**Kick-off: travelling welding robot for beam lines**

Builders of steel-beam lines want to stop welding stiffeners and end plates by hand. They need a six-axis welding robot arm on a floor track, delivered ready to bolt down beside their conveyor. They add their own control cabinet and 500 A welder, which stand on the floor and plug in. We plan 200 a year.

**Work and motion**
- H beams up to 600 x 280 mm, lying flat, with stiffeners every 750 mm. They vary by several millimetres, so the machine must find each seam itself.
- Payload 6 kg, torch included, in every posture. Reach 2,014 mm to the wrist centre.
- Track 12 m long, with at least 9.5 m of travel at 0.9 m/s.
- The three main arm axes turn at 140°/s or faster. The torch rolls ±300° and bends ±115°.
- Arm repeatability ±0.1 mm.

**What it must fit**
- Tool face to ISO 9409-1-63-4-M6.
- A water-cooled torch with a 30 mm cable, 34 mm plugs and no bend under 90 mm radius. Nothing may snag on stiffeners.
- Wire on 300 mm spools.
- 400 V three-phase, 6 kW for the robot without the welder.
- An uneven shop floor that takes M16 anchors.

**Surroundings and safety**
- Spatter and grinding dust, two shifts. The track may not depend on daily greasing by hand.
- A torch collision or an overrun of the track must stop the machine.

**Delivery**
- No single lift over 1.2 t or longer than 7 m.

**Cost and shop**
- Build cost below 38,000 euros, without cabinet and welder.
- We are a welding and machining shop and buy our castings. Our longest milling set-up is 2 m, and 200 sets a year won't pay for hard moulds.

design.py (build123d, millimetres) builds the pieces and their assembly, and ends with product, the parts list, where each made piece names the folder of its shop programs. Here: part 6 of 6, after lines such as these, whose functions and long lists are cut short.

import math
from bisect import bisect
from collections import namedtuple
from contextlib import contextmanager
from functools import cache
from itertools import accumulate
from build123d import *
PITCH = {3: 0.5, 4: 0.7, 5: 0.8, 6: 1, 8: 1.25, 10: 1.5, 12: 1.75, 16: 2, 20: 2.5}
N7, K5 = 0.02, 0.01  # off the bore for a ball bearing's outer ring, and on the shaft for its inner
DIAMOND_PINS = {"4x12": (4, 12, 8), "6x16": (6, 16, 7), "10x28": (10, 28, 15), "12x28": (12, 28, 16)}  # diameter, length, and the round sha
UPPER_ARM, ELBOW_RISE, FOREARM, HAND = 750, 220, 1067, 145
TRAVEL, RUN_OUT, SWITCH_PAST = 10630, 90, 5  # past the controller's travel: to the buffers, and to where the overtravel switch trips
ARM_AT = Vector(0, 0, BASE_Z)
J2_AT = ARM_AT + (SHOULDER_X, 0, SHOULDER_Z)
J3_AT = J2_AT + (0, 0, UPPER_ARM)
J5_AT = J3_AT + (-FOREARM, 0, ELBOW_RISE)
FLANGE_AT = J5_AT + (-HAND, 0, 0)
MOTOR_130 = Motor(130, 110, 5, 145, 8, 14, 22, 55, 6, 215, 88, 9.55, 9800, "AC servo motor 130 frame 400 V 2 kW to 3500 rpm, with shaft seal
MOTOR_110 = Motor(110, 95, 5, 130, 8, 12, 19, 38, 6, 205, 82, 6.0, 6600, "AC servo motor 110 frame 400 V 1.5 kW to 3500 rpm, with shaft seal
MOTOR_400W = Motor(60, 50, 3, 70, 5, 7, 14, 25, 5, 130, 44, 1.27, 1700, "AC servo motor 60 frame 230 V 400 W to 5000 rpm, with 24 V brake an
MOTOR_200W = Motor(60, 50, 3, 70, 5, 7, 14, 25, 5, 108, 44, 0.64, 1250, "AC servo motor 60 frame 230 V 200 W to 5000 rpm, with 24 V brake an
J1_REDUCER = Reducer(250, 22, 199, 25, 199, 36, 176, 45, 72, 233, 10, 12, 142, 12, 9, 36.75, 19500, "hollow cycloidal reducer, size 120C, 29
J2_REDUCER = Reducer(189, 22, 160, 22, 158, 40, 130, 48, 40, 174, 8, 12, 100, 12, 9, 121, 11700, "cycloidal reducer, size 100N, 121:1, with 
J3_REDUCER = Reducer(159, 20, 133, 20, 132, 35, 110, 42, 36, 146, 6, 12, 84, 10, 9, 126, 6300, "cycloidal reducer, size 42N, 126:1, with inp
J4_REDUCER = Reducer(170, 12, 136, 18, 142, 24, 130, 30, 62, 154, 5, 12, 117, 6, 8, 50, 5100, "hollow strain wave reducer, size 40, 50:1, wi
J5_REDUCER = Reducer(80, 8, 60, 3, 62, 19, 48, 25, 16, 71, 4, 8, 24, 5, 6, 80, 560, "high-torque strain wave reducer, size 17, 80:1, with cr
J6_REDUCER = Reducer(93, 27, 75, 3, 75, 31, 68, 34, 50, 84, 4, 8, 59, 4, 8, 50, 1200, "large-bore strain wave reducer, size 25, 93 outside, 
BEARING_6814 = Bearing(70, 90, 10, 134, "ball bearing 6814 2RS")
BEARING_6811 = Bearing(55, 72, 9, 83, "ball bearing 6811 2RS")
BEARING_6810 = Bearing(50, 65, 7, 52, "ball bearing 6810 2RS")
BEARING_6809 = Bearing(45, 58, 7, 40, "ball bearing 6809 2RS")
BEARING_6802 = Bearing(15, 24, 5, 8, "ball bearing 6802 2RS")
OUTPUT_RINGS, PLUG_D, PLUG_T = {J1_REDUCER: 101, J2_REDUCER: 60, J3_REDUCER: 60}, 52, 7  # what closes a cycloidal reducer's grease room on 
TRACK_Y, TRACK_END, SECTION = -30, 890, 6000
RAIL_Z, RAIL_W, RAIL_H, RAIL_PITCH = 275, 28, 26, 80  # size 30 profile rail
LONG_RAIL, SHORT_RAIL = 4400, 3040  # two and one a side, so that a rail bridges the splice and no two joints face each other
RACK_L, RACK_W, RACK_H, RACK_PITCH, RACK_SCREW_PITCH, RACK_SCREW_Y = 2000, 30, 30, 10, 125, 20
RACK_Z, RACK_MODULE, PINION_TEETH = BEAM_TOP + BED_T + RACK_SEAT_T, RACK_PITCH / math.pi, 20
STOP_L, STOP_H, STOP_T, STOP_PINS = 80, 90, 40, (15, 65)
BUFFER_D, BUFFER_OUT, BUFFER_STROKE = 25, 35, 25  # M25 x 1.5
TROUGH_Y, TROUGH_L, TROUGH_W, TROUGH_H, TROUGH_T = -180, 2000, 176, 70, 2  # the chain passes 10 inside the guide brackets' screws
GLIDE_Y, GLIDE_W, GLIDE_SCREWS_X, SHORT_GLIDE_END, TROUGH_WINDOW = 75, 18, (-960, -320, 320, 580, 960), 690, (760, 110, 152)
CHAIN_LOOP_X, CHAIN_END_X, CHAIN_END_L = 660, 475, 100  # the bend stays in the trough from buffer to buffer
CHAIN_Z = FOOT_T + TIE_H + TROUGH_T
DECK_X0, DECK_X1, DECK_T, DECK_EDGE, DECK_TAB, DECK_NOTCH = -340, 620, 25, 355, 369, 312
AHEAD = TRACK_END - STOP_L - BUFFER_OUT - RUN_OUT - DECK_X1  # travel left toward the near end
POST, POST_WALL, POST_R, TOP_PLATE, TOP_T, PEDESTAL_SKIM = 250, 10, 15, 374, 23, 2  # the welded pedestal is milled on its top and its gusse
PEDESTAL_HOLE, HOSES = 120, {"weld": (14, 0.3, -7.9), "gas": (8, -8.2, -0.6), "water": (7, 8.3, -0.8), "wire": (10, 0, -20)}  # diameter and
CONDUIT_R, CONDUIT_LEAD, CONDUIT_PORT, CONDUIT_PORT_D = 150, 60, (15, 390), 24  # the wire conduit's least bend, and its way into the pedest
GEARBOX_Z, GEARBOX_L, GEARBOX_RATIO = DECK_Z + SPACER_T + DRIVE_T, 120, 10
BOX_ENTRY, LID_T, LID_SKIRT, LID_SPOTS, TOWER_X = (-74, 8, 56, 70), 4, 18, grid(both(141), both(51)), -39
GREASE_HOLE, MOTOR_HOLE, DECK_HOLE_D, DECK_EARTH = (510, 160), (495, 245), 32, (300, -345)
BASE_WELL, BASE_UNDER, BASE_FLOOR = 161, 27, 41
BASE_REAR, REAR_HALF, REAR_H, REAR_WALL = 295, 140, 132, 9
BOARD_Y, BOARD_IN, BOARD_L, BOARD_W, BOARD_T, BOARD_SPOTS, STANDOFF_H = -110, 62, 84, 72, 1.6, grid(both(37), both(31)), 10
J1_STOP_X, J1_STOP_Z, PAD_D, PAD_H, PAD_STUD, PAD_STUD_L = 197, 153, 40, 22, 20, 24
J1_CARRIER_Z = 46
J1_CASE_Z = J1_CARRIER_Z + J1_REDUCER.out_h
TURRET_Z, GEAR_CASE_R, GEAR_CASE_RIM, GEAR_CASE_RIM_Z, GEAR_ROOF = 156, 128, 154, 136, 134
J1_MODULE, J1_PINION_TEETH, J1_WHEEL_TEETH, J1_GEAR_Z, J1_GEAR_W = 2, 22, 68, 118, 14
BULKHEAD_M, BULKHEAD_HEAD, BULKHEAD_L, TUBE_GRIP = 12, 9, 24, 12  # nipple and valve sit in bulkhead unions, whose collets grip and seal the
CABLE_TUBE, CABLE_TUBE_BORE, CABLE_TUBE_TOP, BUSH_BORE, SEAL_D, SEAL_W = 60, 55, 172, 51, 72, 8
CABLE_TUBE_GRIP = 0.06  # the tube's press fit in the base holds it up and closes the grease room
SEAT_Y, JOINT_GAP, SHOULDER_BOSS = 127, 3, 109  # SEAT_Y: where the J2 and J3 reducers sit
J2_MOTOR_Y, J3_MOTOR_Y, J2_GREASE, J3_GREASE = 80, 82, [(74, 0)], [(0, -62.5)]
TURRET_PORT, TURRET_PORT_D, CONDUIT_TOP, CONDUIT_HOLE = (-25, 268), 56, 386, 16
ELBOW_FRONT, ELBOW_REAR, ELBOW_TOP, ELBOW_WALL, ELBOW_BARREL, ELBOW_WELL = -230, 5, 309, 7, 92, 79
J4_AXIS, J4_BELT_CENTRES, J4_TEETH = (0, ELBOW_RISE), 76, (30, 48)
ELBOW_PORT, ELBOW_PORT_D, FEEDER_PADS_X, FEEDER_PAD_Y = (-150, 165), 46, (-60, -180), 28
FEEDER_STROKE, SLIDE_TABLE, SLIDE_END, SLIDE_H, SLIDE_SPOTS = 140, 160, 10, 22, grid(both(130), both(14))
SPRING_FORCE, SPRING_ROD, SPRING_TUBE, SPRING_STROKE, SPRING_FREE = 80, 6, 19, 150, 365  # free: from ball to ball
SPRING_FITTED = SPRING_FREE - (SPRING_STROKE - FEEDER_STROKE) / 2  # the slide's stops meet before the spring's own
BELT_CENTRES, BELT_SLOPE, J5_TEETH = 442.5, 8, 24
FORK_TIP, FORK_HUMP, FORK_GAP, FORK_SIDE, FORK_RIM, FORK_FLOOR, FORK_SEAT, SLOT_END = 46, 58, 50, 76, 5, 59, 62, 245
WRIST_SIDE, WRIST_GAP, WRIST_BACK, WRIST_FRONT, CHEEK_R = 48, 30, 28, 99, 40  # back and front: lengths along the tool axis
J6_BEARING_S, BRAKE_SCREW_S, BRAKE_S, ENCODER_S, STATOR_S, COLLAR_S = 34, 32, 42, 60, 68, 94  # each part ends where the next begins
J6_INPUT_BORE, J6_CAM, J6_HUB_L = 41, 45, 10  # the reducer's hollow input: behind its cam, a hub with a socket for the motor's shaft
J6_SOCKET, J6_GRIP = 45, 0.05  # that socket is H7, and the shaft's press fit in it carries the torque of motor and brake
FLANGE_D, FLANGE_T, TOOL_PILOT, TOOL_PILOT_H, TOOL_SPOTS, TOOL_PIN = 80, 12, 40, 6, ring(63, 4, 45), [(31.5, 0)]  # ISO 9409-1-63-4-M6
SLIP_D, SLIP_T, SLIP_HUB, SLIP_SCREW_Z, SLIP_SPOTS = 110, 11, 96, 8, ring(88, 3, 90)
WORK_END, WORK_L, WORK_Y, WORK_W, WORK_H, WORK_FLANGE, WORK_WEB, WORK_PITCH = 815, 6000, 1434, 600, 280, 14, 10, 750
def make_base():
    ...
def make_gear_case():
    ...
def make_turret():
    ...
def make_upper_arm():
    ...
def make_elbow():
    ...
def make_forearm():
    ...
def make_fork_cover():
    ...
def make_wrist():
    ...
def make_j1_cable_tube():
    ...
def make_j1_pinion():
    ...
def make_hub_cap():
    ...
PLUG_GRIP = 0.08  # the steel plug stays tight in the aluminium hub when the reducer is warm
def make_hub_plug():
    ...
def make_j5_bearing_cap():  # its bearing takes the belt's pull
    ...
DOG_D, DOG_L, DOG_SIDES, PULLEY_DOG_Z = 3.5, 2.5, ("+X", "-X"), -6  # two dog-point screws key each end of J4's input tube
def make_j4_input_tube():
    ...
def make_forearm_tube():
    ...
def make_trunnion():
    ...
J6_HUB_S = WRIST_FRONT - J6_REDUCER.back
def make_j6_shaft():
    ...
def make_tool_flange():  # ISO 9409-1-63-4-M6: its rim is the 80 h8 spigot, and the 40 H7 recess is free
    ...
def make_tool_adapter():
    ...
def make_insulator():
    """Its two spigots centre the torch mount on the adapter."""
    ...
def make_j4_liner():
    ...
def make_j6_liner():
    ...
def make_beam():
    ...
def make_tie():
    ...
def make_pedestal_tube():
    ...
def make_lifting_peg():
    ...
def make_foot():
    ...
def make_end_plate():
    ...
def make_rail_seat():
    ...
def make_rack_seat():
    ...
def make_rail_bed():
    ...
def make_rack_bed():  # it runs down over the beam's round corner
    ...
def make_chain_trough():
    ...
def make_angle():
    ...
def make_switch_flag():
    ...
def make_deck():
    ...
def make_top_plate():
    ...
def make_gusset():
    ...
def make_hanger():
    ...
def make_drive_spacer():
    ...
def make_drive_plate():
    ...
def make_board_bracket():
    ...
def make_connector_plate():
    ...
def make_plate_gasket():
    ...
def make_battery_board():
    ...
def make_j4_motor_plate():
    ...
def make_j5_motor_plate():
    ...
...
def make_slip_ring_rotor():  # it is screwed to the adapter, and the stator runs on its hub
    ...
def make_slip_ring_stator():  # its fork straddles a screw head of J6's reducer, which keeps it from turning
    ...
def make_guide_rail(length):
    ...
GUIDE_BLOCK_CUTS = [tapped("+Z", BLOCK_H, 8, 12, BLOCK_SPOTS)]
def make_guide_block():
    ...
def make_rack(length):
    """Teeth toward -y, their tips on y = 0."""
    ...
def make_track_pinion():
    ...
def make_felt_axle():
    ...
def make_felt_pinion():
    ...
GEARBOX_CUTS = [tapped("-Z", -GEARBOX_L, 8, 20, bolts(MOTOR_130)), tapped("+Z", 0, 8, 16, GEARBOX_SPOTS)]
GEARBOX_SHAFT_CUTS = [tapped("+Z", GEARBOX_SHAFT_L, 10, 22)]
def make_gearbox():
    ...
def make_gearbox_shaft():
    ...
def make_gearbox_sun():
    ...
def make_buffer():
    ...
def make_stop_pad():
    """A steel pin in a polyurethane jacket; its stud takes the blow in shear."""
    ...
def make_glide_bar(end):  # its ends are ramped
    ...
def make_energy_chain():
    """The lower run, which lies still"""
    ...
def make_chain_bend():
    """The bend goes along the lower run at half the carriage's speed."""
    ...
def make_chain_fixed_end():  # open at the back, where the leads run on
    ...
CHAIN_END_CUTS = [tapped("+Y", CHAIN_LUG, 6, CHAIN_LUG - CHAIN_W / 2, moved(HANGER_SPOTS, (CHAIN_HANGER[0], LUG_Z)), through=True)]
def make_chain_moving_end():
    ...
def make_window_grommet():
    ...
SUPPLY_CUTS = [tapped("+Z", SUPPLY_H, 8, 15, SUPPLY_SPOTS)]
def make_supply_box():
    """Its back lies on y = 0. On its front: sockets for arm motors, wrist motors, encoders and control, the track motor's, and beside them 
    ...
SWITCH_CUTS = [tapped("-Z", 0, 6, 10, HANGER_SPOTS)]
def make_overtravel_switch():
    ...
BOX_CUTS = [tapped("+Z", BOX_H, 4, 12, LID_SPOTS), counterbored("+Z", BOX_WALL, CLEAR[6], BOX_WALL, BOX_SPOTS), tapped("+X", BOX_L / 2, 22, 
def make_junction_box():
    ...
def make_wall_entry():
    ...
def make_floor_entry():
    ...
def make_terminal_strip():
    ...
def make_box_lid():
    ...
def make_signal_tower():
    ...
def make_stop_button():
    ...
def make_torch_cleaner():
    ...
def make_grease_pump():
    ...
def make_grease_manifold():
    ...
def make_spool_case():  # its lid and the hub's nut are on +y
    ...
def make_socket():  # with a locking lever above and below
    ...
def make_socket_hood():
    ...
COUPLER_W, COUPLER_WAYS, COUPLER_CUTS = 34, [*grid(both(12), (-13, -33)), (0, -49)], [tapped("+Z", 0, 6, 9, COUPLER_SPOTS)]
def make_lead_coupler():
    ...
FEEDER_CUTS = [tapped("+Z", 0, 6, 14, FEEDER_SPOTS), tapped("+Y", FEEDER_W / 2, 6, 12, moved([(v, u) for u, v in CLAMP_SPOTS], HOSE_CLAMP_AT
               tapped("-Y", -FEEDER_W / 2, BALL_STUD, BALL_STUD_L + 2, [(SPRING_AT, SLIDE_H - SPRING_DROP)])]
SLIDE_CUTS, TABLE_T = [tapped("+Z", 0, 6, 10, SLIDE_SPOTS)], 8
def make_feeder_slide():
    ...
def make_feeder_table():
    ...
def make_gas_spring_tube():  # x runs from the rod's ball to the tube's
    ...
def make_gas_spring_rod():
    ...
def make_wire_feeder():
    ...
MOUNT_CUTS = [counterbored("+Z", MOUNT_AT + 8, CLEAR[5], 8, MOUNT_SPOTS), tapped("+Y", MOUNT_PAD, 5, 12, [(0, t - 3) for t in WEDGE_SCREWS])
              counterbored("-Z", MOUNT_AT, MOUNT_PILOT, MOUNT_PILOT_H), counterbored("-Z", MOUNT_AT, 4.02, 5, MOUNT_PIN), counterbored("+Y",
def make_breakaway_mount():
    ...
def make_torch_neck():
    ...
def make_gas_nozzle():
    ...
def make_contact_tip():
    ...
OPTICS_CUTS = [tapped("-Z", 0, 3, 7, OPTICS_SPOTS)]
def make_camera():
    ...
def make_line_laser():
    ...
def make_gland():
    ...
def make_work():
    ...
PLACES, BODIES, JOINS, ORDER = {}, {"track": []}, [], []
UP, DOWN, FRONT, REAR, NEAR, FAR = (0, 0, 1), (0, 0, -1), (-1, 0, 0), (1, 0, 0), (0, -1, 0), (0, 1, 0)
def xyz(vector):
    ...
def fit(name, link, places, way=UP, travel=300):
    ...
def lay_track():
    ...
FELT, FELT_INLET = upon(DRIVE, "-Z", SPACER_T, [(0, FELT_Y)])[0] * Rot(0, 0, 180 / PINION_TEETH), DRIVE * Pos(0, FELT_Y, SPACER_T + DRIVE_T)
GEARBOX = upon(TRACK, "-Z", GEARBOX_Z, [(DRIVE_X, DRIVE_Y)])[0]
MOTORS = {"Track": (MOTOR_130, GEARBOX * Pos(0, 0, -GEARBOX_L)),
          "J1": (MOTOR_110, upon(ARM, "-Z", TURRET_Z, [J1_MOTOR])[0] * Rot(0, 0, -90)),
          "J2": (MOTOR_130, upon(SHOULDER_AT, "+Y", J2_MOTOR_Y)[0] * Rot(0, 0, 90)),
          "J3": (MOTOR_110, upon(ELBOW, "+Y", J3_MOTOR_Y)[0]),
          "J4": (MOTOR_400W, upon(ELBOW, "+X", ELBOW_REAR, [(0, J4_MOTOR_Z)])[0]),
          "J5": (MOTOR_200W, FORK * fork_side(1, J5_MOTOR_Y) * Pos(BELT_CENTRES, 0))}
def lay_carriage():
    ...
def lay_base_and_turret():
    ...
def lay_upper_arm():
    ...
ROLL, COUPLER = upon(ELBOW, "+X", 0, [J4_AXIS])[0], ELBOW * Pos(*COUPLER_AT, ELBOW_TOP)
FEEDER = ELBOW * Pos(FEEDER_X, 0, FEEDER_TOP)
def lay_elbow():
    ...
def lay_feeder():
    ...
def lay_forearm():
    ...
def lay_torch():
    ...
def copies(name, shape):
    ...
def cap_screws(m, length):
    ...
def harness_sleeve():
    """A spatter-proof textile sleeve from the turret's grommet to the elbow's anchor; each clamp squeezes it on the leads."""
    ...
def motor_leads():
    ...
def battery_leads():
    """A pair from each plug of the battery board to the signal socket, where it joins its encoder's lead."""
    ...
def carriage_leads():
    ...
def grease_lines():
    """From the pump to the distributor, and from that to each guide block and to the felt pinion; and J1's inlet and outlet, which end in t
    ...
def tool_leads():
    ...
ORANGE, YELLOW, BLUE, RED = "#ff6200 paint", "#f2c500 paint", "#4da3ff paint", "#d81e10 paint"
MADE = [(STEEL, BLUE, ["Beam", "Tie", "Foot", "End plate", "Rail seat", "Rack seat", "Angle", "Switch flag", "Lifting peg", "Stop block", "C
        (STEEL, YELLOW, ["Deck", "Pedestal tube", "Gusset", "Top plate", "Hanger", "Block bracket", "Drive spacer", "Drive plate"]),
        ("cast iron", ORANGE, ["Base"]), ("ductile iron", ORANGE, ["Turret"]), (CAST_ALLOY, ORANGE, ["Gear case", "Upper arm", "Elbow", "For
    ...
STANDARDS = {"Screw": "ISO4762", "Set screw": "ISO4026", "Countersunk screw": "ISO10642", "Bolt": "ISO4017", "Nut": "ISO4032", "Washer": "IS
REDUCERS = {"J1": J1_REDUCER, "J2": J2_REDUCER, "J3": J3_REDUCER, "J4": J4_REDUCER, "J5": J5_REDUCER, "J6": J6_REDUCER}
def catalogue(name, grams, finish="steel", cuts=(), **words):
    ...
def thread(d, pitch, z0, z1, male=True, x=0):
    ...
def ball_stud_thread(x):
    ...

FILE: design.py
def bill():
    pieces = {name: {"folder": name.lower().replace(" ", "_"), "material": material, "finish": finish} for material, finish, names in MADE for name in names}
    pieces |= {name: {"bought": f"{STANDARDS[kind]} {size}"} for name in PLACES for kind, _, size in [name.rpartition(" ")] if kind in STANDARDS}
    for axis, (motor, _) in MOTORS.items():
        paint = {"Track": YELLOW, "J4": "black paint", "J5": "black paint"}.get(axis, ORANGE)
        for part, share in (("", 0.56), (" brake", 0.16), (" encoder", 0.05), (" rotor", 0.23)):
            pieces[f"{axis} motor{part}"] = catalogue(motor.name, share * motor.grams, *(("steel", rotor_cuts(motor)) if part == " rotor" else (paint,)))
    for axis, reducer in REDUCERS.items():
        pieces |= {f"{axis} reducer case": catalogue(reducer.name, 0.4 * reducer.grams, ORANGE if axis in ("J4", "J6") else "steel"),
                   f"{axis} reducer output": catalogue(reducer.name, 0.56 * reducer.grams, "steel", output_cuts(reducer)),
                   f"{axis} reducer input": catalogue(reducer.name, 0.04 * reducer.grams, "steel", J4_HUB_CUTS if axis == "J4" else ())}
    for name, size, grams in (("Deck", "24 x 32, split", 14), ("Window", "110 x 152, of edge strip", 14), ("Pedestal", "17 x 24", 5), ("Conduit", "10 x 16", 3), ("Turret", "50 x 56, split", 19), ("Elbow", "26 x 46, split", 24)):
        pieces[f"{name} grommet"] = catalogue(f"cable grommet {size}", grams, "black rubber", material="rubber CR")
    for name, size, grams in (("Wall entry", "56 round, five leads", 60), ("Floor entry", "56 x 70, three leads", 60), ("Hose entry", "120 round, four hoses", 250), ("Forearm entry", "52 round, split, five leads round a 36 bore", 18)):
        pieces[name] = catalogue(f"cable entry grommet plate, {size}", grams, "black rubber", material="rubber CR")
    for size, (d, length, _) in DIAMOND_PINS.items():
        pieces[f"Diamond pin {size}"] = catalogue(f"hardened diamond locating pin {d} x {length}, shank r6, head e7", 0.0055 * d * d * length)
    for bearing in (BEARING_6814, BEARING_6811, BEARING_6810, BEARING_6809, BEARING_6802):
        pieces |= {f"Bearing {bearing.name.split()[2]} {which} ring": catalogue(bearing.name, bearing.grams / 2) for which in ("outer", "inner")}
    for name, teeth, grams in (("Input pulley", J5_TEETH, 32), ("Pulley", J5_TEETH, 32), ("Pulley", J4_TEETH[0], 52)):
        pieces[f"{name} {teeth}T"] = catalogue(f"toothed pulley HTD 5M, {teeth} teeth, two flanges, keyed bore 14", grams, "aluminium", pulley_cuts(teeth))
    gearbox, rack, torch = "planetary gearbox, size 115, 10:1", "hardened rack and pinion set, 10 mm pitch, 30 x 30 and 20 teeth", "water-cooled robot MIG torch 500 A, 45 degree neck"
    chain, felt = "gliding energy chain 35 x 166, R 75, 131 links of 46, with separators, steel fixed-end bracket and strain-relief comb", "felt lubricating pinion, 10 mm pitch, 20 teeth, on a hollow axle M8"
    slide, epoxy = f"linear ball slide with wipers and end stops, {FEEDER_STROKE} stroke, for 2 kN and 40 N m", "steel-filled epoxy bedding resin"
    gas_spring = f"gas spring {SPRING_ROD}/{SPRING_TUBE}, {SPRING_FORCE} N, {SPRING_STROKE} stroke, {SPRING_FREE} extended, oil-damped at both ends in any position, with ball studs M8"
    slip_ring = f"flat through-bore slip ring {FLANGE_D} x {SLIP_D} x {SLIP_T}, IP65, six gold-plated ways and screen for 24 V 2 A and 100 Mbit/s, with two keyed M8 sockets and their plugs"
    connector = "keyed heavy-duty connector, size 10B, with hood and two levers; insert 18 poles 500 V 16 A or 42 poles 250 V 10 A"
    frameless, brake, encoder = "frameless servo motor 75 x 26, 230 V 250 W, 0.57 N m to 4200 rpm", "hollow spring-applied brake 24 V 0.8 N m", "hollow absolute encoder 5 V, 19 bit"
    return pieces | {
        "Guide rail": catalogue(f"profile guide rail, size 30, {LONG_RAIL} long", 4.47 * LONG_RAIL), "Short guide rail": catalogue(f"profile guide rail, size 30, {SHORT_RAIL} long", 4.47 * SHORT_RAIL),
        "Guide block": catalogue("ball guide block, size 30, with wipers", 900, "steel", GUIDE_BLOCK_CUTS),
        "Rack": catalogue(rack, 12300, BLUE), "Half rack": catalogue(rack, 6150, BLUE),  # teeth and underside are bare
        "Track pinion": catalogue(rack, 570), "Block shim": catalogue("peelable steel shim 66 x 60 x 1, in layers of 0.05", 29),
        "Pinion washer": catalogue("large washer ISO 7093 M10", 12), "Buffer": catalogue("hydraulic shock absorber M25 x 1.5, 25 stroke, 250 J in an emergency", 280, "black paint", threads=thread(BUFFER_D, 1.5, 0, 2 - STOP_L)),
        "Track gearbox case": catalogue(gearbox, 5600, YELLOW, GEARBOX_CUTS), "Track gearbox shaft": catalogue(gearbox, 1700, "steel", GEARBOX_SHAFT_CUTS), "Track gearbox sun": catalogue(gearbox, 560),
        "Energy chain": catalogue(chain, 8800, "black plastic", material="PA6"), "Chain bend": catalogue(chain, 500, "black plastic", material="PA6"),
        "Glide bar": catalogue("UHMW polyethylene glide bar 18 x 35 x 2000", 1170, "black plastic", material="HDPE"), "Short glide bar": catalogue("UHMW polyethylene glide bar 18 x 35 x 1690", 990, "black plastic", material="HDPE"),
        "Chain fixed end": catalogue(chain, 520, "zinc steel"),
        "Chain moving end": catalogue("energy chain moving end 166 wide, with strain-relief comb and steel bracket", 600, "black plastic", CHAIN_END_CUTS, material="PA6"),
        "Supply box": catalogue("steel connection box 560 x 200 x 120 with glands, earth bar, four size 10B sockets 500 V 16 A and one M23, and behind a partition a 500 A socket and gas and water couplings", 9500, BLUE, SUPPLY_CUTS),
        "Rail bed": catalogue(epoxy, 470, "grey plastic", material="resin"), "Rack bed": catalogue(epoxy, 500, "grey plastic", material="resin"),
        "Felt pinion": catalogue(felt, 30, "#d9d2bd plastic", material="felt"), "Felt pinion axle": catalogue(felt, 40, threads=thread(8, PITCH[8], 0, -8)),
        "Feeder slide": catalogue(slide, 680, "aluminium", SLIDE_CUTS), "Feeder table": catalogue(slide, 560, "aluminium"),
        "Gas spring rod": catalogue(gas_spring, 60, threads=ball_stud_thread(0)), "Gas spring tube": catalogue(gas_spring, 130, "black paint", threads=ball_stud_thread(SPRING_FITTED)),
        "Slip ring stator": catalogue(slip_ring, 80, ORANGE), "Slip ring rotor": catalogue(slip_ring, 70, ORANGE, SLIP_ROTOR_CUTS),
        "Lead clip": catalogue("rubber-lined stainless cable clip DIN 3016, 5 x 9, for M3", 3), "Clip screw with thread lock": {"bought": "ISO4762 M3x6"},
        "Pulley 48T": catalogue("toothed pulley HTD 5M, 48 teeth, no flanges, hub with bore 55", 115, "aluminium", HOLLOW_PULLEY_CUTS),
        "Dog screw M5x10": catalogue("dog-point set screw ISO 4028 M5x10", 1, "blackened steel", threads=thread(5, 0.8, 0, DOG_L - 10)),
        "Tube bush": catalogue("edge protection bush 51 x 55, split", 6, "black rubber", material="TPU"), "Key": catalogue("parallel key DIN 6885 B 5 x 5 x 10", 2), "Ceramic pin": catalogue("zirconia dowel pin 4 m6 x 16", 1, "white plastic"),
        "Lead coupler": catalogue("bulkhead with five keyed M12 couplers and their plugs, 6 poles 630 V 8 A", 240, "black plastic", COUPLER_CUTS),
        "Wrist socket": catalogue("sealed keyed M12 panel socket with plug, 6 poles 630 V 8 A, IP67", 20, "nickel", threads=thread(12, 1, 0, -5)),
        "Grease bulkhead": catalogue("bulkhead union M12 x 1, M6 female to push-in socket for 4 mm grease tube, 80 bar", 22, "brass", threads=thread(BULKHEAD_M, 1, 0, -REAR_WALL) + thread(6, 1, BULKHEAD_HEAD, 1, False)),
        "Grease elbow": catalogue("push-in grease elbow M6 for 4 mm tube", 8, "brass", threads=thread(6, 1, 0, -5.5)),
        "Overtravel switch": catalogue("inductive safety switch 24 V, two channels, flush, range 10 mm, opens on its target", 110, "black plastic", SWITCH_CUTS),
        "Junction box": catalogue("steel junction box 300 x 120 x 266", 4000, YELLOW, BOX_CUTS), "Terminal strip": catalogue("terminal strip 24 V 20 A, twelve four-level blocks, with earth bar and five 24 V fuses", 350, "grey plastic"),
        "Stop button": catalogue("emergency stop button 24 V, two channels, M22", 60, "red plastic", threads=thread(22, 1.5, 0, -10)),
        "Junction box lid": catalogue("junction box lid 300 x 120 with M16 hub", 1150, YELLOW, threads=thread(16, 1.5, 10, 0, False, TOWER_X)),
        "Signal tower": catalogue("signal tower 24 V 5 W, four lamps", 480, YELLOW, threads=thread(16, 1.5, 0, -10)),
        "Torch cleaner": catalogue("torch cleaning station 24 V 60 W with reamer and wire cutter", 9000, YELLOW), "Grease pump": catalogue("grease pump 24 V 30 W, 2 litres", 3900, YELLOW),
        "Grease manifold": catalogue("progressive grease distributor, seven outlets", 700, YELLOW), "Stop pad": catalogue("stop pin M20 class 10.9 with polyurethane jacket 40 x 22", 125, "#ff6200 plastic", threads=thread(PAD_STUD, PITCH[PAD_STUD], 0, -PAD_STUD_L)),
        "Spool case": catalogue("insulated wire spool case with braked hub, and a full 300 mm spool of 1.2 mm wire", 18500, YELLOW),
        "Earth lug": catalogue("ring cable lug DIN 46234 6-6", 2, "copper"),
        "Grease nipple": catalogue("grease nipple DIN 71412 A M6", 3, threads=thread(6, 1, 0, -5.5)), "Grease valve": catalogue("grease relief valve M6, 0.3 bar", 3, threads=thread(6, 1, 0, -5.5)),
        "J1 shaft seal": catalogue("radial shaft seal 60 x 72 x 8 FKM", 15, "black rubber"), "Socket": catalogue(connector, 180, "grey paint"), "Socket hood": catalogue(connector, 200, "grey paint"),
        "Standoff": {"bought": "STANDOFF M3x10"}, "Cable gland": {"bought": "GLAND M12"},
        "J4 belt": catalogue("toothed belt HTD 350-5M-9", 12, "black rubber"), "J5 belt": catalogue("toothed belt HTD 1005-5M-9", 35, "black rubber"),
        "J6 stator": catalogue(frameless, 310, "copper"), "J6 rotor": catalogue(frameless, 110), "J6 brake": catalogue(brake, 200, "steel", BRAKE_CUTS), "J6 brake disc": catalogue(brake, 40),
        "J6 encoder": catalogue(encoder, 30, "green plastic"), "J6 code ring": catalogue(encoder, 22),
        "Wire feeder": catalogue("four-roll robot wire feeder 24 V 120 W with built-in speed controller, gas valve and water ports", 5200, ORANGE, FEEDER_CUTS),
        "Breakaway mount": catalogue("breakaway torch mount with 24 V switch, insulating bushes and rotary cable coupling", 1100, "#e8e8e8 paint", MOUNT_CUTS),
        "Torch neck": catalogue(torch, 1250, "#e8e8e8 paint"), "Gas nozzle": catalogue(torch, 150, "#e8e8e8 paint"), "Contact tip": catalogue(torch, 40, "copper"),
        "Camera": catalogue("profile camera 24 V 3 W with lens and band filter", 90, "black paint", OPTICS_CUTS), "Line laser": catalogue("line laser 24 V 2 W, 660 nm", 70, "black paint", OPTICS_CUTS),
        "Sensor window": catalogue("protective glass 25 x 2", 2, "clear", material="glass"), "Work": catalogue("welded H beam 600 x 280 with stiffeners", 687000, "#c4c4c4 paint", prop=True)}


def hinge(name, link, moves, at, axis, span=None):
    return {"name": name, "type": "hinge", "on": link, "moves": moves, "at": xyz(at), "axis": xyz(axis)} | ({"range": list(span)} if span else {})


def geared(axis, gear, ratio):
    return {"follows": gear, "drive": axis, "ratio": ratio, "between": [f"{axis} reducer input-1", f"{axis} reducer output-1"], "unit": True}


def drive(joint, axis, rated, peak, speed):
    return {"joint": joint, "by": [f"{axis} motor-1", f"{axis} motor rotor-1"] if axis in MOTORS else ["J6 stator-1", "J6 rotor-1"], "rated": rated, "peak": peak, "speed": speed, "brake": True}

if __name__ == "__main__":
    for stage in (lay_track, lay_carriage, lay_base_and_turret, lay_upper_arm, lay_elbow, lay_forearm, lay_feeder, lay_torch):
        stage()
    fit("Work", "track", Pos(WORK_END, WORK_Y))

    assembly = Compound(children=[
        *copies("Beam", make_beam()),  # Beam
        *copies("Foot", make_foot()),  # Foot
        *copies("End plate", make_end_plate()),  # End plate
        *copies("Rail seat", make_rail_seat()),  # Rail seat
        *copies("Lifting peg", make_lifting_peg()),  # Lifting peg
        *copies("Rack seat", make_rack_seat()),  # Rack seat
        *copies("Rail bed", make_rail_bed()),  # Rail bed
        *copies("Rack bed", make_rack_bed()),  # Rack bed
        *copies("Angle", make_angle()),  # Angle
        *copies("Switch flag", make_switch_flag()),  # Switch flag
        *copies("Tie", make_tie()),  # Tie
        *copies("Chain trough", make_chain_trough()),  # Chain trough
        *copies("Bolt M16x45", make_hex_bolt(45)),  # Bolt M16x45
        *copies("Nut M16", make_nut(16, 24, 14.8)),  # Nut M16
        *copies("Dowel 12x24", make_ring(0, 12, 24)),  # Dowel 12x24
        *copies("Guide rail", make_guide_rail(LONG_RAIL)),  # Guide rail
        *copies("Short guide rail", make_guide_rail(SHORT_RAIL)),  # Short guide rail
        *copies("Rack", make_rack(RACK_L)),  # Rack
        *copies("Half rack", make_rack(RACK_L // 2)),  # Half rack
        *copies("Glide bar", make_glide_bar(TROUGH_L / 2 - 1)),  # Glide bar
        *copies("Short glide bar", make_glide_bar(SHORT_GLIDE_END)),  # Short glide bar
        *copies("Window grommet", make_window_grommet()),  # Window grommet
        *copies("Chain fixed end", make_chain_fixed_end()),  # Chain fixed end
        *copies("Energy chain", make_energy_chain()),  # Energy chain
        *copies("Chain bend", make_chain_bend()),  # Chain bend
        *copies("Supply box", make_supply_box()),  # Supply box
        *copies("Earth lug", make_earth_lug()),  # Earth lug
        *copies("Nut M6", make_nut(6, 10, 5.2)),  # Nut M6
        *copies("Deck", make_deck()),  # Deck
        *copies("Pedestal tube", make_pedestal_tube()),  # Pedestal tube
        *copies("Gusset", make_gusset()),  # Gusset
        *copies("Top plate", make_top_plate()),  # Top plate
        *copies("Hanger", make_hanger()),  # Hanger
        *copies("Chain moving end", make_chain_moving_end()),  # Chain moving end
        *copies("Overtravel switch", make_overtravel_switch()),  # Overtravel switch
        *copies("Guide block", make_guide_block()),  # Guide block
        *copies("Block shim", make_block_shim()),  # Block shim
        *copies("Block bracket", make_block_bracket()),  # Block bracket
        *copies("Countersunk screw M10x45", make_countersunk_screw(10, 45)),  # Countersunk screw M10x45
        *copies("Dowel 10x40", make_ring(0, 10, 40)),  # Dowel 10x40
        *copies("Stop block", make_stop_block()),  # Stop block
        *copies("Buffer", make_buffer()),  # Buffer
        *copies("Drive spacer", make_drive_spacer()),  # Drive spacer
        *copies("Drive plate", make_drive_plate()),  # Drive plate
        *copies("Track gearbox case", make_gearbox()),  # Track gearbox case
        *copies("Track gearbox shaft", make_gearbox_shaft()),  # Track gearbox shaft
        *copies("Track gearbox sun", make_gearbox_sun()),  # Track gearbox sun
        *copies("Track pinion", make_track_pinion()),  # Track pinion
        *copies("Pinion washer", make_ring(10.5, 30, 2.5)),  # Pinion washer
        *copies("Felt pinion axle", make_felt_axle()),  # Felt pinion axle
        *copies("Felt pinion", make_felt_pinion()),  # Felt pinion
        *copies("Washer M10", make_ring(10.5, 20, 2)),  # Washer M10
        *copies("Track motor", make_motor(MOTOR_130)),  # Track motor
        *copies("Track motor brake", make_motor_brake(MOTOR_130)),  # Track motor brake
        *copies("Track motor encoder", make_motor_encoder(MOTOR_130)),  # Track motor encoder
        *copies("Track motor rotor", make_motor_rotor(MOTOR_130)),  # Track motor rotor
        *copies("O-ring 116x2", make_o_ring(116, 2)),  # O-ring 116x2
        *copies("Junction box", make_junction_box()),  # Junction box
        *copies("Floor entry", make_floor_entry()),  # Floor entry
        *copies("Wall entry", make_wall_entry()),  # Wall entry
        *copies("Deck grommet", make_grommet(24, DECK_HOLE_D, DECK_T + 2, lip=2)),  # Deck grommet
        *copies("Pedestal grommet", make_grommet(17, CONDUIT_PORT_D, POST_WALL, lip=2)),  # Pedestal grommet
        *copies("Terminal strip", make_terminal_strip()),  # Terminal strip
        *copies("Stop button", make_stop_button()),  # Stop button
        *copies("Junction box lid", make_box_lid()),  # Junction box lid
        *copies("Signal tower", make_signal_tower()),  # Signal tower
        *copies("Spool case", make_spool_case()),  # Spool case
        *copies("Torch cleaner", make_torch_cleaner()),  # Torch cleaner
        *copies("Grease pump", make_grease_pump()),  # Grease pump
        *copies("Grease manifold", make_grease_manifold()),  # Grease manifold
        *copies("Hose entry", make_hose_entry()),  # Hose entry
        *copies("Dowel 12x28", make_ring(0, 12, 28)),  # Dowel 12x28
        *copies("Diamond pin 12x28", make_diamond_pin(*DIAMOND_PINS["12x28"])),  # Diamond pin 12x28
        *copies("Base", make_base()),  # Base
        *copies("Stop pad", make_stop_pad()),  # Stop pad
        *copies("Gear case", make_gear_case()),  # Gear case
        *copies("Bearing 6811 outer ring", make_bearing(BEARING_6811, outer=True)),  # Bearing 6811 outer ring
        *copies("Bearing 6811 inner ring", make_bearing(BEARING_6811, outer=False)),  # Bearing 6811 inner ring
        *copies("J1 shaft seal", make_ring(CABLE_TUBE - 0.1, SEAL_D + 0.2, SEAL_W)),  # J1 shaft seal
        *copies("J1 reducer case", make_reducer_case(J1_REDUCER)),  # J1 reducer case
        *copies("J1 reducer output", make_reducer_output(J1_REDUCER)),  # J1 reducer output
        *copies("J1 reducer input", make_j1_centre_gear()),  # J1 reducer input
        *copies("O-ring 194x3", make_o_ring(194, 3)),  # O-ring 194x3
        *copies("O-ring 60x2", make_o_ring(60, 2)),  # O-ring 60x2
        *copies("Dowel 10x28", make_ring(0, 10, 28)),  # Dowel 10x28
        *copies("Diamond pin 10x28", make_diamond_pin(*DIAMOND_PINS["10x28"])),  # Diamond pin 10x28
        *copies("Grease nipple", make_grease_fitting(nipple=True)),  # Grease nipple
        *copies("Grease valve", make_grease_fitting(nipple=False)),  # Grease valve
        *copies("Grease elbow", make_grease_elbow()),  # Grease elbow
        *copies("Grease bulkhead", make_grease_bulkhead()),  # Grease bulkhead
        *copies("Turret", make_turret()),  # Turret
        *copies("Turret grommet", make_grommet(TURRET_PORT_D - 6, TURRET_PORT_D, 28)),  # Turret grommet
        *copies("Conduit grommet", make_grommet(HOSES["wire"][0], CONDUIT_HOLE, 14, lip=2)),  # Conduit grommet
        *copies("J1 cable tube", make_j1_cable_tube()),  # J1 cable tube
        *copies("Tube bush", make_tube_bush()),  # Tube bush
        *copies("Washer M16", make_ring(17, 30, 3)),  # Washer M16
        *copies("Plate gasket", make_plate_gasket()),  # Plate gasket
        *copies("Connector plate", make_connector_plate()),  # Connector plate
        *copies("Board bracket", make_board_bracket()),  # Board bracket
        *copies("Standoff", make_ring(3, 4.2, STANDOFF_H)),  # Standoff
        *copies("Socket", make_socket()),  # Socket
        *copies("Socket hood", make_socket_hood()),  # Socket hood
        *copies("Battery board", make_battery_board()),  # Battery board
        *copies("J1 motor", make_motor(MOTOR_110)),  # J1 motor
        *copies("J1 motor brake", make_motor_brake(MOTOR_110)),  # J1 motor brake
        *copies("J1 motor encoder", make_motor_encoder(MOTOR_110)),  # J1 motor encoder
        *copies("J1 motor rotor", make_motor_rotor(MOTOR_110)),  # J1 motor rotor
        *copies("O-ring 101x2", make_o_ring(101, 2)),  # O-ring 101x2
        *copies("J1 pinion", make_j1_pinion()),  # J1 pinion
        *copies("Set screw M5x8", make_set_screw(5, 8)),  # Set screw M5x8
        *copies("J2 reducer case", make_reducer_case(J2_REDUCER)),  # J2 reducer case
        *copies("J2 reducer output", make_reducer_output(J2_REDUCER)),  # J2 reducer output
        *copies("J2 reducer input", make_input_gear(J2_REDUCER, MOTOR_130, J2_MOTOR_Y)),  # J2 reducer input
        *copies("O-ring 155x3", make_o_ring(155, 3)),  # O-ring 155x3
        *copies("J2 motor", make_motor(MOTOR_130)),  # J2 motor
        *copies("J2 motor brake", make_motor_brake(MOTOR_130)),  # J2 motor brake
        *copies("J2 motor encoder", make_motor_encoder(MOTOR_130)),  # J2 motor encoder
        *copies("J2 motor rotor", make_motor_rotor(MOTOR_130)),  # J2 motor rotor
        *copies("Upper arm", make_upper_arm()),  # Upper arm
        *copies("Harness clamp", make_harness_clamp()),  # Harness clamp
        *copies("Washer M6", make_ring(6.4, 12, 1.6)),  # Washer M6
        *copies("Washer M12", make_ring(13, 24, 2.5)),  # Washer M12
        *copies("Hub plug", make_hub_plug()),  # Hub plug
        *copies("Hub cap", make_hub_cap()),  # Hub cap
        *copies("Elbow", make_elbow()),  # Elbow
        *copies("Elbow grommet", make_grommet(26, ELBOW_PORT_D, 18)),  # Elbow grommet
        *copies("J3 reducer case", make_reducer_case(J3_REDUCER)),  # J3 reducer case
        *copies("J3 reducer output", make_reducer_output(J3_REDUCER)),  # J3 reducer output
        *copies("J3 reducer input", make_input_gear(J3_REDUCER, MOTOR_110, J3_MOTOR_Y)),  # J3 reducer input
        *copies("O-ring 128x3", make_o_ring(128, 3)),  # O-ring 128x3
        *copies("J3 motor", make_motor(MOTOR_110)),  # J3 motor
        *copies("J3 motor brake", make_motor_brake(MOTOR_110)),  # J3 motor brake
        *copies("J3 motor encoder", make_motor_encoder(MOTOR_110)),  # J3 motor encoder
        *copies("J3 motor rotor", make_motor_rotor(MOTOR_110)),  # J3 motor rotor
        *copies("J4 reducer case", make_reducer_case(J4_REDUCER)),  # J4 reducer case
        *copies("J4 reducer output", make_reducer_output(J4_REDUCER)),  # J4 reducer output
        *copies("J4 reducer input", make_j4_wave_generator()),  # J4 reducer input
        *copies("J4 input tube", make_j4_input_tube()),  # J4 input tube
        *copies("Dog screw M5x10", make_dog_screw()),  # Dog screw M5x10
        *copies("Bearing 6810 outer ring", make_bearing(BEARING_6810, outer=True)),  # Bearing 6810 outer ring
        *copies("Bearing 6810 inner ring", make_bearing(BEARING_6810, outer=False)),  # Bearing 6810 inner ring
        *copies("J4 liner", make_j4_liner()),  # J4 liner
        *copies("Pulley 48T", make_hollow_pulley()),  # Pulley 48T
        *copies("Set screw M4x10", make_set_screw(4, 10)),  # Set screw M4x10
        *copies("J4 motor plate", make_j4_motor_plate()),  # J4 motor plate
        *copies("J4 motor", make_motor(MOTOR_400W)),  # J4 motor
        *copies("J4 motor brake", make_motor_brake(MOTOR_400W)),  # J4 motor brake
        *copies("J4 motor encoder", make_motor_encoder(MOTOR_400W)),  # J4 motor encoder
        *copies("J4 motor rotor", make_motor_rotor(MOTOR_400W)),  # J4 motor rotor
        *copies("Pulley 30T", make_pulley(J4_TEETH[0])),  # Pulley 30T
        *copies("Set screw M4x12", make_set_screw(4, 12)),  # Set screw M4x12
        *copies("Washer M5", make_ring(5.3, 10, 1)),  # Washer M5
        *copies("J4 belt", make_belt(J4_TEETH, J4_BELT_CENTRES)),  # J4 belt
        *copies("Elbow cover", make_elbow_cover()),  # Elbow cover
        *copies("Bearing retainer", make_bearing_retainer()),  # Bearing retainer
        *copies("Harness bracket", make_harness_bracket()),  # Harness bracket
        *copies("Elbow clamp", make_elbow_clamp()),  # Elbow clamp
        *copies("Forearm", make_forearm()),  # Forearm
        *copies("Forearm entry", make_forearm_entry()),  # Forearm entry
        *copies("Forearm tube", make_forearm_tube()),  # Forearm tube
        *copies("Wrist", make_wrist()),  # Wrist
        *copies("Bearing 6814 outer ring", make_bearing(BEARING_6814, outer=True)),  # Bearing 6814 outer ring
        *copies("Bearing 6809 outer ring", make_bearing(BEARING_6809, outer=True)),  # Bearing 6809 outer ring
        *copies("Bearing 6802 outer ring", make_bearing(BEARING_6802, outer=True)),  # Bearing 6802 outer ring
        *copies("Bearing 6814 inner ring", make_bearing(BEARING_6814, outer=False)),  # Bearing 6814 inner ring
        *copies("Bearing 6809 inner ring", make_bearing(BEARING_6809, outer=False)),  # Bearing 6809 inner ring
        *copies("Bearing 6802 inner ring", make_bearing(BEARING_6802, outer=False)),  # Bearing 6802 inner ring
        *copies("J6 encoder", make_j6_encoder()),  # J6 encoder
        *copies("J6 code ring", make_j6_code_ring()),  # J6 code ring
        *copies("J6 brake", make_j6_brake()),  # J6 brake
        *copies("J6 brake disc", make_j6_brake_disc()),  # J6 brake disc
        *copies("J6 stator", make_j6_stator()),  # J6 stator
        *copies("J6 rotor", make_j6_rotor()),  # J6 rotor
        *copies("Set screw M4x8", make_set_screw(4, 8)),  # Set screw M4x8
        *copies("Wrist socket", make_wrist_socket()),  # Wrist socket
        *copies("J6 shaft", make_j6_shaft()),  # J6 shaft
        *copies("Dowel 3x6", make_ring(0, 3, 6)),  # Dowel 3x6
        *copies("J6 reducer case", make_reducer_case(J6_REDUCER)),  # J6 reducer case
        *copies("J6 reducer output", make_reducer_output(J6_REDUCER)),  # J6 reducer output
        *copies("J6 reducer input", make_j6_wave_generator()),  # J6 reducer input
        *copies("Tool flange", make_tool_flange()),  # Tool flange
        *copies("J6 liner", make_j6_liner()),  # J6 liner
        *copies("Diamond pin 6x16", make_diamond_pin(*DIAMOND_PINS["6x16"])),  # Diamond pin 6x16
        *copies("J5 reducer case", make_reducer_case(J5_REDUCER)),  # J5 reducer case
        *copies("J5 reducer output", make_reducer_output(J5_REDUCER)),  # J5 reducer output
        *copies("J5 reducer input", make_j5_wave_generator()),  # J5 reducer input
        *copies("Trunnion", make_trunnion()),  # Trunnion
        *copies("J5 bearing cap", make_j5_bearing_cap()),  # J5 bearing cap
        *copies("J5 clamp plate", make_j5_clamp_plate()),  # J5 clamp plate
        *copies("Key", make_key()),  # Key
        *copies("Input pulley 24T", make_pulley(J5_TEETH)),  # Input pulley 24T
        *copies("Pulley 24T", make_pulley(J5_TEETH)),  # Pulley 24T
        *copies("J5 motor plate", make_j5_motor_plate()),  # J5 motor plate
        *copies("J5 motor", make_motor(MOTOR_200W)),  # J5 motor
        *copies("J5 motor brake", make_motor_brake(MOTOR_200W)),  # J5 motor brake
        *copies("J5 motor encoder", make_motor_encoder(MOTOR_200W)),  # J5 motor encoder
        *copies("J5 motor rotor", make_motor_rotor(MOTOR_200W)),  # J5 motor rotor
        *copies("J5 belt", make_belt((J5_TEETH, J5_TEETH), BELT_CENTRES)),  # J5 belt
        *copies("Fork gasket", make_fork_gasket()),  # Fork gasket
        *copies("Fork cover", make_fork_cover()),  # Fork cover
        *copies("Feeder shelf", make_feeder_shelf()),  # Feeder shelf
        *copies("Spring bracket", make_spring_bracket()),  # Spring bracket
        *copies("Gas spring rod", make_gas_spring_rod()),  # Gas spring rod
        *copies("Gas spring tube", make_gas_spring_tube()),  # Gas spring tube
        *copies("Nut M8", make_nut(8, 13, 6.8)),  # Nut M8
        *copies("Wire feeder", make_wire_feeder()),  # Wire feeder
        *copies("Feeder slide", make_feeder_slide()),  # Feeder slide
        *copies("Feeder table", make_feeder_table()),  # Feeder table
        *copies("Hose saddle", make_hose_saddle()),  # Hose saddle
        *copies("Lead coupler", make_lead_coupler()),  # Lead coupler
        *copies("Tool adapter", make_tool_adapter()),  # Tool adapter
        *copies("Slip ring stator", make_slip_ring_stator()),  # Slip ring stator
        *copies("Slip ring rotor", make_slip_ring_rotor()),  # Slip ring rotor
        *copies("Lead clip", make_lead_clip()),  # Lead clip
        *copies("Clip screw with thread lock", make_cap_screw(3, 6)),  # Clip screw with thread lock
        *copies("Ceramic pin", make_ring(0, 4, 16)),  # Ceramic pin
        *copies("Insulator", make_insulator()),  # Insulator
        *copies("Dowel 4x12", make_ring(0, 4, 12)),  # Dowel 4x12
        *copies("Diamond pin 4x12", make_diamond_pin(*DIAMOND_PINS["4x12"])),  # Diamond pin 4x12
        *copies("Breakaway mount", make_breakaway_mount()),  # Breakaway mount
        *copies("Torch neck", make_torch_neck()),  # Torch neck
        *copies("Gas nozzle", make_gas_nozzle()),  # Gas nozzle
        *copies("Contact tip", make_contact_tip()),  # Contact tip
        *copies("Set screw M6x10", make_set_screw(6, 10)),  # Set screw M6x10
        *copies("Sensor bracket", make_sensor_bracket()),  # Sensor bracket
        *copies("Sensor housing", make_sensor_housing()),  # Sensor housing
        *copies("Camera", make_camera()),  # Camera
        *copies("Line laser", make_line_laser()),  # Line laser
        *copies("O-ring 21x1.5", make_o_ring(21, 1.5)),  # O-ring 21x1.5
        *copies("Sensor window", make_ring(0, GLASS_D - 0.1, GLASS_T)),  # Sensor window
        *copies("Spatter shield", make_spatter_shield()),  # Spatter shield
        *copies("Cable gland", make_gland()),  # Cable gland
        *copies("Sensor gasket", make_sensor_gasket()),  # Sensor gasket
        *copies("Sensor lid", make_sensor_lid()),  # Sensor lid
        *copies("Work", make_work()),  # Work
        *cap_screws(3, 8),  # Screw M3x8
        *cap_screws(3, 10),  # Screw M3x10
        *cap_screws(3, 16),  # Screw M3x16
        *cap_screws(4, 6),  # Screw M4x6
        *cap_screws(4, 8),  # Screw M4x8
        *cap_screws(4, 12),  # Screw M4x12
        *cap_screws(4, 16),  # Screw M4x16
        *cap_screws(4, 20),  # Screw M4x20
        *cap_screws(4, 25),  # Screw M4x25
        *cap_screws(4, 35),  # Screw M4x35
        *cap_screws(5, 12),  # Screw M5x12
        *cap_screws(5, 16),  # Screw M5x16
        *cap_screws(5, 20),  # Screw M5x20
        *cap_screws(5, 25),  # Screw M5x25
        *cap_screws(6, 8),  # Screw M6x8
        *cap_screws(6, 12),  # Screw M6x12
        *cap_screws(6, 16),  # Screw M6x16
        *cap_screws(6, 20),  # Screw M6x20
        *cap_screws(6, 25),  # Screw M6x25
        *cap_screws(6, 30),  # Screw M6x30
        *cap_screws(6, 35),  # Screw M6x35
        *cap_screws(8, 16),  # Screw M8x16
        *cap_screws(8, 20),  # Screw M8x20
        *cap_screws(8, 25),  # Screw M8x25
        *cap_screws(8, 30),  # Screw M8x30
        *cap_screws(8, 35),  # Screw M8x35
        *cap_screws(8, 40),  # Screw M8x40
        *cap_screws(8, 50),  # Screw M8x50
        *cap_screws(10, 20),  # Screw M10x20
        *cap_screws(10, 35),  # Screw M10x35
        *cap_screws(10, 40),  # Screw M10x40
        *cap_screws(10, 45),  # Screw M10x45
        *cap_screws(10, 65),  # Screw M10x65
        *cap_screws(12, 35),  # Screw M12x35
        *cap_screws(12, 40),  # Screw M12x40
        *cap_screws(16, 50),  # Screw M16x50
    ])

    ends = (AHEAD - TRAVEL - RUN_OUT, AHEAD + RUN_OUT)  # from buffer to buffer; the controller's limits lie RUN_OUT inside, and a gauge block on the near stop zeroes the track
    product = {
        "name": "Rail-mounted six-axis arc welding robot",
        "yearly": 200,
        "pieces": bill(),
        "bodies": BODIES,
        "joins": JOINS,
        "joints": [{"name": "track", "type": "slide", "on": "track", "moves": "carriage", "at": [0, TRACK_Y, RAIL_Z], "axis": list(REAR), "range": list(ends)},
                   {"name": "chain", "type": "slide", "on": "track", "moves": "chain", "at": [CHAIN_LOOP_X, TRACK_Y + TROUGH_Y, CHAIN_Z], "axis": list(REAR), "range": [end / 2 for end in ends], "lifts_off": True},
                   hinge("J1", "carriage", "turret", ARM_AT + (0, 0, J1_CASE_Z), UP, (-165, 165)), hinge("J2", "turret", "upper arm", J2_AT + (0, SEAT_Y, 0), NEAR, (-80, 135)),
                   hinge("J3", "upper arm", "elbow", J3_AT + (0, SEAT_Y, 0), FAR, (-81, 155)), hinge("J4", "elbow", "forearm", J3_AT + (ELBOW_FRONT, 0, ELBOW_RISE), FRONT, (-180, 180)),
                   hinge("J5", "forearm", "wrist", J5_AT, FAR, (-115, 115)), hinge("J6", "wrist", "flange", J5_AT + (-WRIST_FRONT, 0, 0), FRONT, (-360, 360)),
                   {"name": "feeder", "type": "slide", "on": "elbow", "moves": "feeder", "at": xyz(FEEDER.position + (0, 0, SLIDE_H / 2)), "axis": list(FRONT), "range": [0, FEEDER_STROKE],
                    "holds_by": ["Gas spring rod-1", "Gas spring tube-1"]},  # the spring holds it on its rear stop until the torch cable draws it off
                   hinge("felt pinion", "carriage", "felt pinion", FELT.position, UP),
                   hinge("track pinion", "carriage", "track pinion", GEARBOX.position, UP), hinge("Track rotor", "carriage", "Track rotor", MOTORS["Track"][1].position, UP),
                   hinge("J1 gear", "turret", "J1 gear", ARM_AT + (0, 0, GEAR_ROOF), UP), hinge("J1 rotor", "turret", "J1 rotor", MOTORS["J1"][1].position, UP),
                   hinge("J2 rotor", "turret", "J2 rotor", MOTORS["J2"][1].position, NEAR), hinge("J3 rotor", "elbow", "J3 rotor", MOTORS["J3"][1].position, FAR),
                   hinge("J4 input", "elbow", "J4 input", ROLL.position, FRONT), hinge("J4 rotor", "elbow", "J4 rotor", MOTORS["J4"][1].position, FRONT),
                   hinge("J5 input", "forearm", "J5 input", J5_AT + (0, FORK_SEAT, 0), FAR), hinge("J5 rotor", "forearm", "J5 rotor", MOTORS["J5"][1].position, FAR),
                   hinge("J6 rotor", "wrist", "J6 rotor", J5_AT + (-STATOR_S, 0, 0), FRONT)],
        # The stops are where the buffers are first touched; they have 25 mm of stroke beyond
        "stops": [{"joint": "track", "at": ends[1], "between": ["Deck-1", "Buffer-1"]}, {"joint": "track", "at": ends[0], "between": ["Deck-1", "Buffer-2"]},
                  *({"joint": "feeder", "at": at, "between": ["Feeder table-1", "Feeder slide-1"]} for at in (0, FEEDER_STROKE))],

        "couples": [{"follows": "track pinion", "drive": "track", "ratio": 360 / (PINION_TEETH * RACK_PITCH), "between": ["Track pinion-1", "Half rack-1"], "unit": True},
                    {"follows": "chain", "drive": "track", "ratio": 0.5, "cable": True},  # the chain and its leads draw the bend along
                    {"follows": "felt pinion", "drive": "track pinion", "ratio": -1, "between": ["Felt pinion-1", "Track pinion-1"]},
                    {"follows": "Track rotor", "drive": "track pinion", "ratio": GEARBOX_RATIO, "between": ["Track gearbox sun-1", "Track gearbox shaft-1"], "unit": True},
                    geared("J1", "J1 gear", J1_REDUCER.ratio), {"follows": "J1 rotor", "drive": "J1 gear", "ratio": -J1_WHEEL_TEETH / J1_PINION_TEETH, "between": ["J1 pinion-1", "J1 reducer input-1"]},
                    geared("J2", "J2 rotor", J2_REDUCER.ratio), geared("J3", "J3 rotor", -J3_REDUCER.ratio), geared("J4", "J4 input", -J4_REDUCER.ratio),
                    {"follows": "J4 rotor", "drive": "J4 input", "between": ["Pulley 30T-1", "Pulley 48T-1"], "belt": "J4 belt-1"}, geared("J5", "J5 input", -J5_REDUCER.ratio),
                    {"follows": "J5 rotor", "drive": "J5 input", "between": ["Pulley 24T-1", "Input pulley 24T-1"], "belt": "J5 belt-1"}, geared("J6", "J6 rotor", -J6_REDUCER.ratio)],
        "drives": [drive("track", "Track", 2700, 6000, 1000), drive("J1", "J1", 530, 1500, 160), drive("J2", "J2", 920, 2450, 160), drive("J3", "J3", 410, 1030, 160),
                   drive("J4", "J4", 70, 200, 300), drive("J5", "J5", 29, 56, 300), drive("J6", "J6", 17, 39, 500)],
        "tools": [{"on": "Tool flange-1", "at": xyz(FLANGE_AT), "payload_kg": 6}],
        # Supply rails. All start in the control cabinet and the welder, which stand apart with their breakers, and plug into the supply box beside the chain's fixed end.
        #   400 V 3 x 16 A mains feeds seven servo drives: 400 V, 18 A peak for track and J2 and 14 A for J1 and J3; 230 V, 8 A peak for J4 and 5 A for J5 and J6.
        #   24 V 15 A from the cabinet's supply: seven brakes (4 A, one output of each drive), and on the terminal strip's five fuses feeder with gas valve (5 A), cleaner (2.5 A), pump (1.3 A), tower and sensor.
        #   5 V 0.3 A from each drive to its encoder; 3.6 V from the battery board keeps the arm's turn counts, and a cell in the cabinet the track's.
        #   Welding current, 500 A at 39 V: 35 mm2 inside the 14 mm return-water hose to the feeder, and on in the 30 mm torch cable; it comes back by the work's clamp.
        #   Earth: a stud each on track, deck and connector plate, and a core in each motor's lead for the link that carries it.
        # The chain's cables are screened, at most 10 mm thick and rated for bends of 7.5 diameters; its hoses for 5. All run unbroken from the supply box to their plugs:
        #   three of 10 mm to the base's first connector, for J1 to J3: each three phases and earth of 1.5 mm2 and a brake pair of 0.5, 18 poles in all; 10 mm (12 x 0.75) and 7 mm (6 x 0.5) to the second, for J4 to J6.
        #   Two of 9 mm to the third connector, for six encoders: 24 of its 42 poles. 10 mm and 6 mm to the track's motor and encoder.
        # Two more of 9 mm bring 24 V with earth (3 x 2.5 mm2), and the stop and data pairs, to the junction box's 48 terminals, of which 42 are used:
        #   24 V 2, stop button 4, overtravel switch 6, cleaner 4, pump 3, tower 5, and the 11 mm tool lead's 18 (feeder 6, gas valve 2, breakaway switch 4, sensor 6), which fill the third connector.
        # From the base's sockets, in thin-walled robot cable rated for 360 degrees of twist a metre: a power-and-brake lead (1.5 mm2 for J1 to J3, 0.75 for J4, 0.5 for J5 and J6)
        #   and an encoder lead to each motor, and one each to feeder, breakaway switch and seam sensor. They fill 40% of J1's bushes, and are free for 0.6 m there; the hoses, held at the chain's end, for 1 m.
        # The feeder's motor has 2 x 1.5 mm2 in the tool lead and in its own of 9 mm, beside 2 x 0.5 for the valve and 4 x 0.25 for a bus: 5 A lose 0.5 V in their 4 m.
        #   The feeder's own controller drives motor and valve; the welder starts it and sets its speed over that bus, which goes on in two of the chain's data pairs.
        # The seam sensor's lead is double-screened, with a pair for 24 V 0.2 A and two for data. It twists in the bores of J4 and J5, and ends on each side of J6's slip ring.
        # Stop button, overtravel switch and breakaway switch lie in two channels of the safety relay, whose contactors cut all drives and the arc; the brakes then close.
        # Gas (8 mm hose, 20 l/min), cooling water (7 mm, 1.2 l/min) and wire (10 mm conduit from the spool) meet at the feeder, and go on in the torch cable with the breakaway switch's pair.
        "cables": carriage_leads() + grease_lines() + battery_leads() + motor_leads() + tool_leads() + harness_sleeve(),
        "tolerances": {"Hub plug": {"features": [{"at": [(PLUG_D + PLUG_GRIP) / 2, 0, -PLUG_T / 2], "size": "h6"}]},
                       "J6 shaft": {"features": [{"at": [(J6_SOCKET + J6_GRIP) / 2, 0, J6_HUB_S + J6_HUB_L / 2], "size": "js6"}]},
                       "J1 cable tube": {"features": [{"at": [(CABLE_TUBE + CABLE_TUBE_GRIP) / 2, 0, (BASE_UNDER + J1_CARRIER_Z) / 2], "size": "h6"}]},
                       "J4 input tube": {"features": [{"at": [(BEARING_6811.bore + K5) / 2, 0, ELBOW_REAR - BEARING_6811.width / 2], "size": "js6"}]},
                       "together": [["Stop block", "Rail seat"]]},  # both dowels share the blow, so both are round, in holes reamed through the pair
        "order": ORDER,
        "show": [{"move": {"track": -1900, "J1": -104.5, "J2": 19.6, "J3": -39.6, "J4": -41.8, "J5": 10.1, "J6": -23.4}, "seconds": 2},
                 {"move": {"J1": -106.9, "J2": 41.8, "J3": -29.3, "J4": -47.1, "J5": 15.1, "J6": -31.2}, "seconds": 0.8},
                 {"move": {"J1": -105.0, "J2": 46.9, "J3": -20.8, "J4": -44.3, "J5": 13.5, "J6": -29.2}, "seconds": 0.9, "steady": True},
                 {"move": {"J1": -104.2, "J2": 52.3, "J3": -12.7, "J4": -43.3, "J5": 14.5, "J6": -29.0}, "seconds": 0.9, "steady": True},
                 {"move": {"J1": -103.4, "J2": 58.1, "J3": -3.9, "J4": -42.0, "J5": 15.3, "J6": -28.6}, "seconds": 0.9, "steady": True},
                 {"move": {"J1": -100.5, "J2": 31.5, "J3": -22.7, "J4": -39.3, "J5": 10.4, "J6": -23.7}, "seconds": 0.7},
                 {"move": {"track": -5400, "J1": -60, "J2": 10, "J3": 0, "J4": 0, "J5": -70, "J6": 150, "feeder": 12}, "seconds": 3.6}],
        "stands": False,
        "mounted": [f"Foot-{k + 1}" for k in range(len(PLACES["Foot"]))],  # by four M16 anchors each, over a levelling screw; the site supplies these
        "beside": ["Work-1"],
        "spec": {"grams": 2835000, "volts": 400, "watts": 6000, "mates": [["Tool flange-1", "PCD 63"]]},
    }
